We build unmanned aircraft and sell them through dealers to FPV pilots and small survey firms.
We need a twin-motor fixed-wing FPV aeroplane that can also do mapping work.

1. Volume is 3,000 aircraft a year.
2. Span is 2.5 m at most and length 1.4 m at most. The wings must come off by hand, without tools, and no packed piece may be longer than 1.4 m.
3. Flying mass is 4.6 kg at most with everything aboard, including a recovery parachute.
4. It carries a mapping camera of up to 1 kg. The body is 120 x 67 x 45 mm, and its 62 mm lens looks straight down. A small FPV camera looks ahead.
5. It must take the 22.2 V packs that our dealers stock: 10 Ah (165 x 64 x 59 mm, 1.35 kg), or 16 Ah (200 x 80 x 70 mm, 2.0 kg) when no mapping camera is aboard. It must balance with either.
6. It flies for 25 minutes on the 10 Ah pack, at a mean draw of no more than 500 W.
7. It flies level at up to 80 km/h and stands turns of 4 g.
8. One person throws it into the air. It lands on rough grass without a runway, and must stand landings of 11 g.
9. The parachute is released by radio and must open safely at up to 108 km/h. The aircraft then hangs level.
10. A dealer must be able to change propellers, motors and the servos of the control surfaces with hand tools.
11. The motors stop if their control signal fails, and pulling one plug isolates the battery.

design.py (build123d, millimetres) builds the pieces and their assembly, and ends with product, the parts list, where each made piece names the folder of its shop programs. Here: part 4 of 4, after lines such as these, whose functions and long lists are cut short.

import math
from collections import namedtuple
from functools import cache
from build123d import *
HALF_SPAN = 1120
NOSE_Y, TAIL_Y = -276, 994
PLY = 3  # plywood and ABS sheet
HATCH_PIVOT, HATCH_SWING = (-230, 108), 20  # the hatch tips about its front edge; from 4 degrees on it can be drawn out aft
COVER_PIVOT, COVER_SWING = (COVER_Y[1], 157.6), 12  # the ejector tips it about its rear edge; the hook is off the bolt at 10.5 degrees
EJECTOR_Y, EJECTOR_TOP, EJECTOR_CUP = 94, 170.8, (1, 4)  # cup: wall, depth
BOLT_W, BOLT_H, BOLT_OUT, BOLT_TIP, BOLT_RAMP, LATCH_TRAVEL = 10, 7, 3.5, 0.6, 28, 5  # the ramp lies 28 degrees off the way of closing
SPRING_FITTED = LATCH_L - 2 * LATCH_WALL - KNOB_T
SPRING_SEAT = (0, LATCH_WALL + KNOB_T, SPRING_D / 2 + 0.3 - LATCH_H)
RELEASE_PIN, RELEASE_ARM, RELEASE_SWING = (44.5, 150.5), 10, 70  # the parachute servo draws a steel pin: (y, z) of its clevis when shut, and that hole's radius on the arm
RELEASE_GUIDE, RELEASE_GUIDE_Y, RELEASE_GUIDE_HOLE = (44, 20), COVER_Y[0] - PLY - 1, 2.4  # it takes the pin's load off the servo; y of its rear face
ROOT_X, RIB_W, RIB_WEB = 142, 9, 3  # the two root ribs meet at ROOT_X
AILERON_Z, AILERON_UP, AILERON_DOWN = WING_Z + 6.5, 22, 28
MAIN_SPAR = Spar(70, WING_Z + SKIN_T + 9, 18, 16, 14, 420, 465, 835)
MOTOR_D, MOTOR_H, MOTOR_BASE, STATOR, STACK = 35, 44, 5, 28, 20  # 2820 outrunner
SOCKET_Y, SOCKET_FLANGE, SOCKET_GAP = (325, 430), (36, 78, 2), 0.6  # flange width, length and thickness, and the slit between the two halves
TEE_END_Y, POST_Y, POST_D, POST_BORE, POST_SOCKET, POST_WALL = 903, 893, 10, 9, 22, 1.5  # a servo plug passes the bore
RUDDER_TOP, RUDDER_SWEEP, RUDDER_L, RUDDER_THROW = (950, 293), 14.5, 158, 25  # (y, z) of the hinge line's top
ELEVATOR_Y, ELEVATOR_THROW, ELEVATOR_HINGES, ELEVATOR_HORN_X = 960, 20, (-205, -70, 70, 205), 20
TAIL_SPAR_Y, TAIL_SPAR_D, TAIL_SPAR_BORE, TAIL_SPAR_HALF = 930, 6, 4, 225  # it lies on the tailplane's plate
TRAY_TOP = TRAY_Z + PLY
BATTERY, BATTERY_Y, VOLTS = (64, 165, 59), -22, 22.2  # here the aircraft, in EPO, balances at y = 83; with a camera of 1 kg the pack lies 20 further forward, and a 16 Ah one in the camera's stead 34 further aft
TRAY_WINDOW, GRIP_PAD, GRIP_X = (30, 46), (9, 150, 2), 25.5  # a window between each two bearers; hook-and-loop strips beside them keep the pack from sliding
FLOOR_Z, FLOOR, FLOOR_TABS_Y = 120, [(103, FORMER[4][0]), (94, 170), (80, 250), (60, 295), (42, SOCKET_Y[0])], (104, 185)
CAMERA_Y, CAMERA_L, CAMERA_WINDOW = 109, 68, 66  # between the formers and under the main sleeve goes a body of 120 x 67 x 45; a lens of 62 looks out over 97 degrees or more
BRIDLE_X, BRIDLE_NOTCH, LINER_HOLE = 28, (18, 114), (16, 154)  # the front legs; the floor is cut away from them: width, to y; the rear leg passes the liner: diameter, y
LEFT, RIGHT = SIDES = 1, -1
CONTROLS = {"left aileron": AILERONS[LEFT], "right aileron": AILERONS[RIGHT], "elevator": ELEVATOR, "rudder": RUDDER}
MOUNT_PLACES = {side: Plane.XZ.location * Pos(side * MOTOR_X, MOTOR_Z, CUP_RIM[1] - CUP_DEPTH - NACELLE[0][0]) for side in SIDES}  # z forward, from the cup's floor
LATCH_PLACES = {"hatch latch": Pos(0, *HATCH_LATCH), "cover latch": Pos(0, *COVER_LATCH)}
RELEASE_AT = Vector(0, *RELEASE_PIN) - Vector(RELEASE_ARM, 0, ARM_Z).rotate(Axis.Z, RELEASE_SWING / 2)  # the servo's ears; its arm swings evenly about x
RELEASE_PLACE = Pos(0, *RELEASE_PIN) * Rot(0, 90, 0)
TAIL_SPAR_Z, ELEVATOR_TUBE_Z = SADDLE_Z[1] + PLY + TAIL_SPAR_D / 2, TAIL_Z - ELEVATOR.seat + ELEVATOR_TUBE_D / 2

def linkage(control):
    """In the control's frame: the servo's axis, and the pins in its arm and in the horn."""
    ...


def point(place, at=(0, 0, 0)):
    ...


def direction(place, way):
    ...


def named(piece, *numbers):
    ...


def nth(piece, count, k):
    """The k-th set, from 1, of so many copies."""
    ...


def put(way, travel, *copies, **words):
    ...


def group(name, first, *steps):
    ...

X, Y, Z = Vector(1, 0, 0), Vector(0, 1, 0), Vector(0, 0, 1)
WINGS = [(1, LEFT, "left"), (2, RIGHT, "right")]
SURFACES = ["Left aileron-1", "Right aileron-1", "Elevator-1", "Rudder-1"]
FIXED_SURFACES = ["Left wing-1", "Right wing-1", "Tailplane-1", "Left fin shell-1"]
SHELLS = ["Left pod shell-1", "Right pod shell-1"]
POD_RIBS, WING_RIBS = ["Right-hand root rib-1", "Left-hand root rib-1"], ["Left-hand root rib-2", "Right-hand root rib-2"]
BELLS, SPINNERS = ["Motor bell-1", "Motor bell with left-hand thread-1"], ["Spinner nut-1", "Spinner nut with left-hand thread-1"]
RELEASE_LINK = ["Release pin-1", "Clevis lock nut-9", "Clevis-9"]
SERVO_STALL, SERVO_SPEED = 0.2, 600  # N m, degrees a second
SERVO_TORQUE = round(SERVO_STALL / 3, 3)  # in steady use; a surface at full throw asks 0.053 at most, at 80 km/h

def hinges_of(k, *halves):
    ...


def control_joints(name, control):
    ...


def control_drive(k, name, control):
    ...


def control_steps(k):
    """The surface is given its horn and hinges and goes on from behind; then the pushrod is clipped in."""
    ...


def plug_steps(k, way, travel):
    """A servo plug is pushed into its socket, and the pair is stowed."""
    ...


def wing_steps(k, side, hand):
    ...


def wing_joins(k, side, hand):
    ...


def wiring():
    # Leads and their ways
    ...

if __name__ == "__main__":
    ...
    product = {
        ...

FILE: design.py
        "joins": [
            *(join for wing_of in WINGS for join in wing_joins(*wing_of)),
            *([a, b, "glue"] for a, b in (
                SHELLS, ("Left fin shell-1", "Right fin shell-1"), ("Left collar half-1", "Right collar half-1"),
                *(("Boom socket half-2", piece) for piece in ("Boom nut-1", "Front boom former-1", "Rear boom former-1")),
                ("Parachute floor-1", "Front boom former-1"), ("Parachute floor-1", "Ejector guide-1"), ("Battery tray-1", "Camera mount-1"), ("Tail saddle-1", "Fin post-1"),
                ("Tailplane-1", "Tailplane spar-1"), ("Tailplane-1", "Tailplane plate-1"), ("Tailplane plate-1", "Tailplane spar-1"), ("Elevator-1", "Elevator tube-1"), ("Control horn-3", "Elevator tube-1"),
                ("Hatch-1", "Windscreen-1"), ("Hatch-1", "Hatch tongue-1"), ("Hatch-1", "Keeper-1"), ("Parachute cover-1", "Release keeper-1"),
                ("Latch case-1", "Latch base-1"), ("Latch case-2", "Latch base-2"),
                *(("Battery tray-1", unit) for unit in ("Grip pad-1", "Grip pad-2", "Battery plug-1", "Main fuse-1", "Video transmitter-1", "Telemetry radio-1", "Service socket-1")),
                *(("Avionics deck-1", unit) for unit in ("Autopilot-1", "GPS receiver-1", "Receiver-1", "Lead socket-5")),  # on foam tape, which isn't drawn
                ("Left fin shell-1", "Servo door-1"),  # it and the servos are tacked with hot melt, which a warm blade frees
                *((fixed, piece) for k, fixed in enumerate(FIXED_SURFACES, 1) for piece in (f"Servo case-{k}", *hinges_of(k, "fork"))),
                *((moving, piece) for k, moving in enumerate(SURFACES, 1) for piece in (f"Control horn-{k}", *hinges_of(k, "tongue"))),
            )),
            *(["Tail saddle-1", bush, "press"] for bush in named("Saddle insert", 1, 2)),  # knurled, and pressed in hot
            *([band, "Battery-1", "tie"] for band in named("Battery strap", 1, 2)),  # and round the tray, through its slots; the pack also clings to the grip pads
            *([band, "Camera mount-1", "tie"] for band in named("Camera strap", 1, 2)),  # drawn flat, as they lie with no camera
            *([a, b, "press"] for a, b in (("Battery socket-1", "Battery plug-1"), *zip(nth("Lead socket", 4, 1), nth("Lead plug", 4, 1)))),  # plugged by hand, and held by their sprung contacts
            *([unit, aerial, "glue"] for unit, aerial in (("Video transmitter-1", "Video antenna-1"), ("Telemetry radio-1", "Telemetry antenna-1"))),  # snapped on and potted; the coaxial plugs aren't drawn
            *([f"Lead socket-{k}", under, "rests"] for k, under in ((1, "Left fin shell-1"), (1, "Right fin shell-1"), (3, "Boom-1"), (4, "Lead socket-3"))),
            ["Bay liner-1", "Parachute floor-1", "rests"],
            ["Parachute-1", "Bay liner-1", "rests"],
        ],
        "joints": [
            *({"name": f"{hand} propeller", "type": "hinge", "on": "airframe", "moves": f"{hand} propeller", "at": point(MOUNT_PLACES[side], (0, 0, MOTOR_H / 2)), "axis": [0, -side, 0]} for _, side, hand in WINGS),
            *(joint for name, control in CONTROLS.items() for joint in control_joints(name, control)),
            {"name": "parachute release", "type": "hinge", "on": "airframe", "moves": "release arm", "at": list(RELEASE_AT), "axis": [0, 0, -1], "range": [0, RELEASE_SWING]},
            {"name": "release clevis", "type": "hinge", "on": "release arm", "moves": "release pin", "at": point(RELEASE_PLACE), "axis": [0, 0, 1]},
            *({"name": name, "type": "slide", "on": "airframe", "moves": name, "at": point(place, SPRING_SEAT), "axis": [0, 1, 0], "range": [0, LATCH_TRAVEL]} for name, place in LATCH_PLACES.items()),
            # The hatch has no pin: it tips on its tongue, and then draws out aft
            {"name": "hatch", "type": "hinge", "on": "airframe", "moves": "hatch", "at": [0, *HATCH_PIVOT], "axis": [1, 0, 0], "range": [0, HATCH_SWING], "after": {"hatch latch": LATCH_TRAVEL}, "holds_by": "hand"},
            # The cover has no pin either: the ejector tips it about its rear edge until its hook is off the bolt, and it flies off with the lanyard
            {"name": "cover", "type": "hinge", "on": "airframe", "moves": "cover", "at": [0, *COVER_PIVOT], "axis": [-1, 0, 0], "range": [0, COVER_SWING], "after": {"parachute release": RELEASE_SWING}, "lifts_off": True},
        ],
        "loops": [
            *({"between": [f"{name} pushrod", name], "at": point(control.frame, linkage(control)[2]), "axis": direction(control.frame, X)} for name, control in CONTROLS.items()),
            {"between": ["release pin", "airframe"], "type": "slot", "at": [0, RELEASE_GUIDE_Y - PLY / 2, RELEASE_PIN[1]], "axis": [0, 0, 1], "along": [0, 1, 0]},  # the pin slides and rocks in its guide
        ],
        "stops": [
            *({"joint": name, "at": at, "between": [f"Latch slider-{k}", f"Latch case-{k}"]} for k, name in enumerate(LATCH_PLACES, 1) for at in (0, LATCH_TRAVEL)),
            {"joint": "hatch", "at": HATCH_SWING, "between": ["Hatch tongue-1", "Tongue catch-1"]},
        ],
        "springs": [
            *({"copy": f"Latch spring-{k}", "from": ["airframe", point(place, Vector(SPRING_SEAT) + SPRING_FITTED * Y)], "to": [name, point(place, SPRING_SEAT)]} for k, (name, place) in enumerate(LATCH_PLACES.items(), 1)),
            {"copy": "Ejector spring-1", "from": ["airframe", [0, EJECTOR_Y, FLOOR_Z + PLY]], "to": ["cover", [0, EJECTOR_Y, EJECTOR_TOP]]},
        ],
        "drives": [
            *({"joint": f"{hand} propeller", "by": [f"Motor stator-{k}", BELLS[k - 1]], "rated": 0.5, "peak": 0.73, "speed": 69000} for k, _, hand in WINGS),  # at 27 A, at the controller's limit of 40 A, and unloaded
            *(control_drive(k, name, control) for k, (name, control) in enumerate(CONTROLS.items(), 1)),
            {"joint": "parachute release", "by": ["Servo case-5", "Servo arm-5"], "rated": SERVO_TORQUE, "peak": SERVO_STALL, "speed": SERVO_SPEED},
        ],
        "tools": [{"on": "Camera mount-1", "at": [0, CAMERA_Y - CAMERA_L / 2, TRAY_TOP], "payload_kg": 1}],  # the user's mapping camera, strapped over the window behind this point
        "balances": True,
        # Rails: 22.2 V (25.2 V when full), 80 A peak from the battery through the XT90-S, the 100 A fuse and 12 AWG to the power board, which measures volts and amperes for the autopilot.
        #   22.2 V, 40 A to each wing: its own 40 A fuse, and 14 AWG through the root's D-sub to the speed controller; three phase leads go on to the sensorless motor.
        #   Each controller's current limit is set to 40 A: on a full pack the propeller would draw 47 A. That is for the launch; level flight takes 11 A a side.
        #   5.3 V, 5 A from the board's converter, behind a 3 A fuse, to the autopilot and its servo rail.
        #   22.2 V, 0.2 A from the board, behind a 1 A fuse of its own, to the video transmitter, which feeds the FPV camera.
        # From the autopilot: a throttle and an aileron lead through each D-sub, the elevator and rudder leads through the boom, the release servo's lead,
        #   and one lead each for GPS, receiver, telemetry, the camera's shutter and the service socket. Each servo reads its own potentiometer.
        # There is no stop button: the controllers brake and cut out when the signal is lost, and the XT90-S isolates everything.
        # The pack, like any flight pack, has no protection chip: the fuse guards it against a short circuit, and the controllers' cut-off against deep discharge.
        # Phase leads end in 3.5 mm bullets, and the leads at the autopilot and in the wings in keyed plugs, which aren't drawn
        # White: the bridle and the lanyard. Its legs meet above the balance point, so that the aircraft hangs level and lands on its belly pad.
        "cables": wiring(),
        "order": [
            {"put": ["Left pod shell-1"]},
            group(
                "frame",
                ["Wing former-1"],
                group("avionics", ["Avionics deck-1"], put(Z, 10, "Lead socket-5", *nth("Standoff", 4, 1)), put(-Z, 12, *nth("Deck screw, thread lock", 4, 1)), put(Z, 10, "Power board-1"), put(Z, 12, *nth("Board screw, thread lock", 4, 1))),
                put(-X, 10, "@avionics"),
                put(-X, 30, "Wing former-2"),
                *(put(side * X, 10, f"Wing fuse-{k}") for k, side, _ in WINGS),
                put(Z, 10, "Autopilot-1", "GPS receiver-1", "Receiver-1"),
                group("boom socket", ["Boom socket half-2"], put(-Z, 10, "Boom nut-1"), put(Z, 10, "Boom socket half-1"), put(-Y, 10, "Front boom former-1"), put(-Y, 80, *named("Boom cheek", 1, 2)), put(Y, 45, "Rear boom former-1")),
                put(Z, 25, "@boom socket"),
                put(Z, 25, "Parachute floor-1"),
                put(Z, 10, "Ejector guide-1"),
            ),
            put(-X, 110, "@frame"),
            group(
                "tray",
                ["Battery tray-1"],
                put(Y, 10, "Camera mount-1"),
                put(Z, 15, "Video transmitter-1", "Telemetry radio-1", "Service socket-1", "Battery plug-1", "Main fuse-1", *named("Grip pad", 1, 2)),
                put(Z, 10, "Video antenna-1", "Telemetry antenna-1"),
                {"put": named("Camera strap", 1, 2), "in_place": "threaded"},
            ),
            put(-X, 90, "@tray"),
            *(step for k, name in enumerate(LATCH_PLACES, 1) for step in (group(name, [f"Latch case-{k}"], put(-Z, 18, f"Latch slider-{k}"), put(-Z, 10, f"Latch spring-{k}"), put(-Z, 5, f"Latch base-{k}")), put(-X, 20, f"@{name}"))),
            group("release", ["Servo case-5", "Servo arm-5"], group("release link", RELEASE_LINK[:1], *(put(-Y, 12, copy) for copy in RELEASE_LINK[1:])), put(Y, 15, "@release link"), put(Y, 15, "Release guide-1")),
            put(-X, 25, "@release"),
            put(-X, 30, "Tongue catch-1"),
            put(-X, 110, "Right pod shell-1"),
            {"put": ["FPV camera-1"], "path": [[0, 70, 0], [0, 0, 100]]},
            put(X, 2 * ROOT_X + 5, "Main pod sleeve-1", "Rear pod sleeve-1"),
            *(step for k, side, hand in WINGS for step in (group(f"{hand} pod rib", [POD_RIBS[k - 1]], put(side * X, 10, f"Lock insert-{k}"), put(-side * X, 15, f"Root socket-{k}"), put(side * X, 10, *nth("Root screw, thread lock", 2, k))), put(side * X, 20, f"@{hand} pod rib"))),
            put(-Z, 10, "Belly pad-1"),
            group(
                "tail",
                ["Boom-1"],
                put(X, 20, "Left collar half-1"),
                put(-X, 20, "Right collar half-1"),
                put(-X, 10, "Collar nut-1"),
                put(X, 40, "Collar bolt-1"),
                put(Z, POST_SOCKET + 5, "Fin post-1"),
                put(X, 25, "Left fin shell-1"),
                put(X, 35, "Servo case-4", "Servo arm-4"),
                *plug_steps(2, -X, 15),  # both extension leads are laid in while the fin is open
                put(-X, 30, "Right fin shell-1"),
                put(X, 10, "Servo door-1"),
                group("saddle", ["Tail saddle-1"], put(Z, 8, *named("Saddle insert", 1, 2))),
                put(Z, POST_SOCKET + 5, "@saddle"),
                *plug_steps(1, Z, 25),
                *control_steps(4),
                group("tailplane", ["Tailplane-1"], put(-Z, 15, "Tailplane spar-1"), put(-Z, 20, "Servo case-3", "Servo arm-3"), put(-Z, 20, "Tailplane plate-1"), *control_steps(3)),
                put(Z, 25, "@tailplane"),
                put(Z, 30, *named("Tailplane washer", 1, 2)),
                put(Z, 35, *named("Tailplane screw, thread lock", 1, 2)),
                *plug_steps(3, -Y, 35),
                *plug_steps(4, -Y, 35),
            ),
            put(Y, SOCKET_Y[1] - SOCKET_Y[0] + 5, "@tail"),
            put(Z, 40, "Boom cap-1"),
            put(Z, 80, "Boom bolt-1"),
            put(X, MAIN_SPAR.joiner + ROOT_X + 5, "Main joiner-1", "Rear joiner-1"),  # the root ribs set the sleeves' pitch; all sleeves are glued with a pair of joiners in them
            *(step for wing_of in WINGS for step in wing_steps(*wing_of)),
            put(Z, 55, "Bay liner-1"),
            put(Z, 55, "Parachute-1"),
            group("lid", ["Parachute cover-1"], put(-Y, 5, "Release keeper-1"), put(-Z, 10, "Ejector spring-1")),
            put(Z, 60, "@lid", aside={"Latch slider-2": [0, LATCH_TRAVEL, 0]}),  # with the release servo at its open end
            {"put": ["Battery-1"], "path": [[0, 0, 10], [0, -70, 0], [0, 0, 130]]},
            {"put": named("Battery strap", 1, 2), "in_place": "threaded"},
            {"put": ["Battery socket-1"], "path": [[0, -12, 0], [0, 0, 130]]},
            group("canopy", ["Hatch-1"], put(Z, 10, "Windscreen-1"), put(-Z, 5, "Hatch tongue-1"), put(Y, 5, "Keeper-1")),
            {"put": ["@canopy"], "turn": {"at": [0, *HATCH_PIVOT], "axis": [1, 0, 0], "angle": HATCH_SWING / 2}, "path": [[0, 12, 2.1], [0, 0, 60]], "aside": {"Latch slider-1": [0, LATCH_TRAVEL, 0]}},
        ],
        "show": [
            *({"move": {"left propeller": 720 * n, "right propeller": 720 * n, **dict(zip(CONTROLS, angles))}, "seconds": 1, "steady": True}
            for n, angles in enumerate([
                (0, 0, ELEVATOR_THROW, 0),
                (AILERON_UP, -AILERON_DOWN, 5, RUDDER_THROW),
                (0, 0, 0, 0),
                (-AILERON_DOWN, AILERON_UP, 5, -RUDDER_THROW),
                (0, 0, -ELEVATOR_THROW, 0),
                (0, 0, 0, 0),
            ], 1)),
            {"move": {"parachute release": RELEASE_SWING}, "seconds": 0.3},
            {"move": {"cover": COVER_SWING}, "seconds": 0.3},
        ],
        "spec": {
            "size": [2 * HALF_SPAN, TAIL_Y - NOSE_Y, None], "grams": 4600, "volts": VOLTS, "watts": 500, "run_hours": 0.42,  # watts: the mean of a flight at top speed with its climb; 1800 at full throttle
            "loads": [
                *({"on": f"Main spar-{k}", "newtons": 90, "way": [0, 0, 1], "at": [side * HALF_SPAN / 2, MAIN_SPAR.y, MAIN_SPAR.z]} for k, side, _ in WINGS),  # lift at 4 g
                *({"on": "Tailplane spar-1", "newtons": 9, "way": [0, 0, -1], "at": [side * TAIL_SPAR_HALF / 2, TAIL_SPAR_Y, TAIL_SPAR_Z]} for side in SIDES),  # full elevator at 80 km/h
                *({"on": "Main pod sleeve-1", "newtons": 440, "way": [0, 0, 1], "at": [side * BRIDLE_X, MAIN_SPAR.y, MAIN_SPAR.z]} for side in SIDES),  # the parachute opens at 108 km/h
                {"on": "Battery tray-1", "newtons": 216, "way": [0, 0, -1], "at": [GRIP_X, BATTERY_Y, TRAY_TOP]},  # the largest pack, in a landing of 11 g
            ],
        },
    }
